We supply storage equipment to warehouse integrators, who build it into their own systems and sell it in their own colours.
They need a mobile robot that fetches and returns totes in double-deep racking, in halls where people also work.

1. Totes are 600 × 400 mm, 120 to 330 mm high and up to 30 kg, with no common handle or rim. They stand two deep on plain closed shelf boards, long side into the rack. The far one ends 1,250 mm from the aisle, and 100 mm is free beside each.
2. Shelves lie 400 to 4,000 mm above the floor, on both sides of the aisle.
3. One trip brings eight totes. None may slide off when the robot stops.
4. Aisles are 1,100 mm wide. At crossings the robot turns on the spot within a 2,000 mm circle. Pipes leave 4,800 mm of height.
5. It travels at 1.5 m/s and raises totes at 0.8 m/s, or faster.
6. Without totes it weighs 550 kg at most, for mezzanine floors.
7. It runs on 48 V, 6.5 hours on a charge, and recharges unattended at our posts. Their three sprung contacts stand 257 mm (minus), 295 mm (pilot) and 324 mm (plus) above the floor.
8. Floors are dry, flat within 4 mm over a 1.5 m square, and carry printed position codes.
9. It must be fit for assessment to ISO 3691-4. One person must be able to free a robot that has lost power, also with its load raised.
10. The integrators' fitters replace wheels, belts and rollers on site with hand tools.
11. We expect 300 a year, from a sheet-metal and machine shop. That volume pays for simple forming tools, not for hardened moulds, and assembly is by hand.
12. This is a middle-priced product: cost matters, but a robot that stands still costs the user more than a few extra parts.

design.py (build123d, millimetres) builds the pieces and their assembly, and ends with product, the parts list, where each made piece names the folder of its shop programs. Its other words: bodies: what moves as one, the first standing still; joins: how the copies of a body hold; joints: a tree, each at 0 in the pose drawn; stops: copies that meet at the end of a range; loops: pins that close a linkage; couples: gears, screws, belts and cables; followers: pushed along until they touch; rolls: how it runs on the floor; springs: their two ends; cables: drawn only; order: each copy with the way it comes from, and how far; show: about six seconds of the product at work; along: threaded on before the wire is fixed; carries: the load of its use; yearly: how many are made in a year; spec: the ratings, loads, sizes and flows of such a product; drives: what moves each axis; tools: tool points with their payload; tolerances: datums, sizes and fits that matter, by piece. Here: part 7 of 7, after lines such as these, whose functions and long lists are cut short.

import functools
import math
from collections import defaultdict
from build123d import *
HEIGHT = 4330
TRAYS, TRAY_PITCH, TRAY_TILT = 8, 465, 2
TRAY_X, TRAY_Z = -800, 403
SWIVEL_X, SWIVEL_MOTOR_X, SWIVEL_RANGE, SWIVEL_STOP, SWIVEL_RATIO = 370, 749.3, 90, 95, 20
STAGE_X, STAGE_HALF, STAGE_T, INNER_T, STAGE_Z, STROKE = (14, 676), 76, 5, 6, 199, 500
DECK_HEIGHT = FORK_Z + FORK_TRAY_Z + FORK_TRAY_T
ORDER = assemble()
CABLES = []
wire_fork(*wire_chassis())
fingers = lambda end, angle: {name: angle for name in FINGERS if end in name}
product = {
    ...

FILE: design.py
    # Rails: 48 V, 150 A peak, from the battery through the 125 A fuse and the isolator, on cores of 25 mm2. Two contactors in series feed
    #   the busbar, and with it every motor. The converter is fed ahead of them through a 15 A fuse, and gives 24 V, 12.5 A for logic,
    #   brakes, sensors and lights. With the drives set as below, lift and wheels together draw 128 A at most.
    # Charging: the upper bar goes through an 80 A fuse, and the lower bar straight, to the battery's charge port (48 V, 60 A). The middle
    #   bar goes to the battery's wake input, where the charger's pilot opens the port, even when the pack is flat.
    # Wheel motors (20 A, 60 A peak) and lift motor (40 A, 120 A peak): each has its drive on the electrical plate, one orange cable for
    #   phases and brake, and one encoder cable. The lift drive's chopper feeds the brake resistor. The wheel drives are set to 23 A (36 N m),
    #   and ramp at 0.8 m/s2 at most, which keeps the casters down and the totes on their trays.
    # Fork: three chain cables run up the duct, through the energy chain, the loop and the swivel's bore: power (48 V 20 A) from the busbar
    #   block to the two drives, control (24 V 2 A, two STO pairs, the arm sensors' outputs, CAN) from the safety controller to the terminal
    #   block, and Ethernet from the computer to the tote camera. The loop's 650 mm bend to R50 at least as the fork turns, and don't twist.
    #   Swivel and reach motor (11 A, 33 A peak) each have a drive, cabled as above. The swivel's is set to 10 A (100 N m) for its belt.
    #   The reach's is set to 7.4 A (400 N), which one arm's reeving belts bear alone; coming in, half the tray springs' pull is added. Going out it is also held to
    #   1350 N m over the arms' height (325 N at the top pick, where a tote takes 295), so that a plate which meets the rack lifts no caster.
    #   The arms go out only while both path sensors see their way clear.
    #   The fork converter takes the switched 48 V, and gives 24 V, 6 A to the four finger servos (5.2 A peak), on one lead for each arm.
    # Stop circuit: three buttons, two bumpers, two scanners, four lift sensors, two arm sensors, the reset button and the release switch go to
    #   the safety controller, which has an output pair each for lift, fork and wheels. On any trip the first two act at once: quick stop and
    #   brake, and STO 0.1 s later. Only the wheels' pair waits for their ramp, and drops both contactors. The five brakes close without 24 V,
    #   within 70 ms of a trip, the wheels' with 1.2 m/s2 at most. In its slow zones the lift may run at 150 mm/s, and stops in 12 of the
    #   18 mm between limit sensor and buffer; from full speed it stops in 115 of a zone's 150. Unless both arm sensors see their flags, wheels
    #   and swivel stand, and the lift only creeps. The selector enables the converter.
    # Brake release: the release switch takes 24 V from the safety controller's supply or, on a dead robot, from the service socket, and lays it
    #   on the brake terminals of both wheel drives, or through the release button on the lift drive's. That drive shorts its motor when off, so a
    #   raised fork sinks slowly. With the left side panel off, a ratchet in the lift shaft winds it up (48 N m) to where the lock screws go in.
    #   A 6 mm bit in either end of the reach shaft winds the arms in (23 N m), while their brake slips.
    # On both boards each kind of lead has a plug that fits no other: supply JST VH, CAN JST PH, sensors three-pin XH, outputs four-pin XH.
    # Chassis board: J1 24 V, J2 CAN, J7 to J10 corner lights.
    # Fork board: J1 24 V, J2 CAN, J3 and J6 path sensors, J4 tote present, J5 swivel home, J7 the camera's 24 V, J8 the finger servos' CAN.
    # A cable of several cores is drawn as one, and ends on one socket of its unit; plugs and lugs are left off
    # The computer has both cameras, the antenna, the battery's CAN line and each drive's CAN line.
    "cables": CABLES,
    "order": ORDER,
    "tolerances": {"together": [["Swivel hub", "Underframe"], ["Column foot", "Mast seat"]]},  # screwed up as pairs while their dowel holes are reamed
    "show": [{"move": {"roll": 600, "lift": 1300}, "seconds": 1.5},
             {"move": {"swivel": SWIVEL_RANGE}, "seconds": 1},
             {"move": {"reach": STROKE}, "seconds": 1},
             {"move": fingers("nose", 90), "seconds": 0.3},
             {"move": {"reach": 0}, "seconds": 1},
             {"move": {"swivel": 0, "lift": TRAY_Z + 4 * TRAY_PITCH + 30 - DECK_HEIGHT, **fingers("nose", 0), **fingers("tail", 90)}, "seconds": 1},
             {"move": {"reach": 280}, "seconds": 0.7},
             {"move": {"reach": 0, **fingers("tail", 0)}, "seconds": 0.7}],
    "spec": {"size": [1738, 968, HEIGHT], "grams": 550000, "volts": 48, "run_hours": 6.5}}
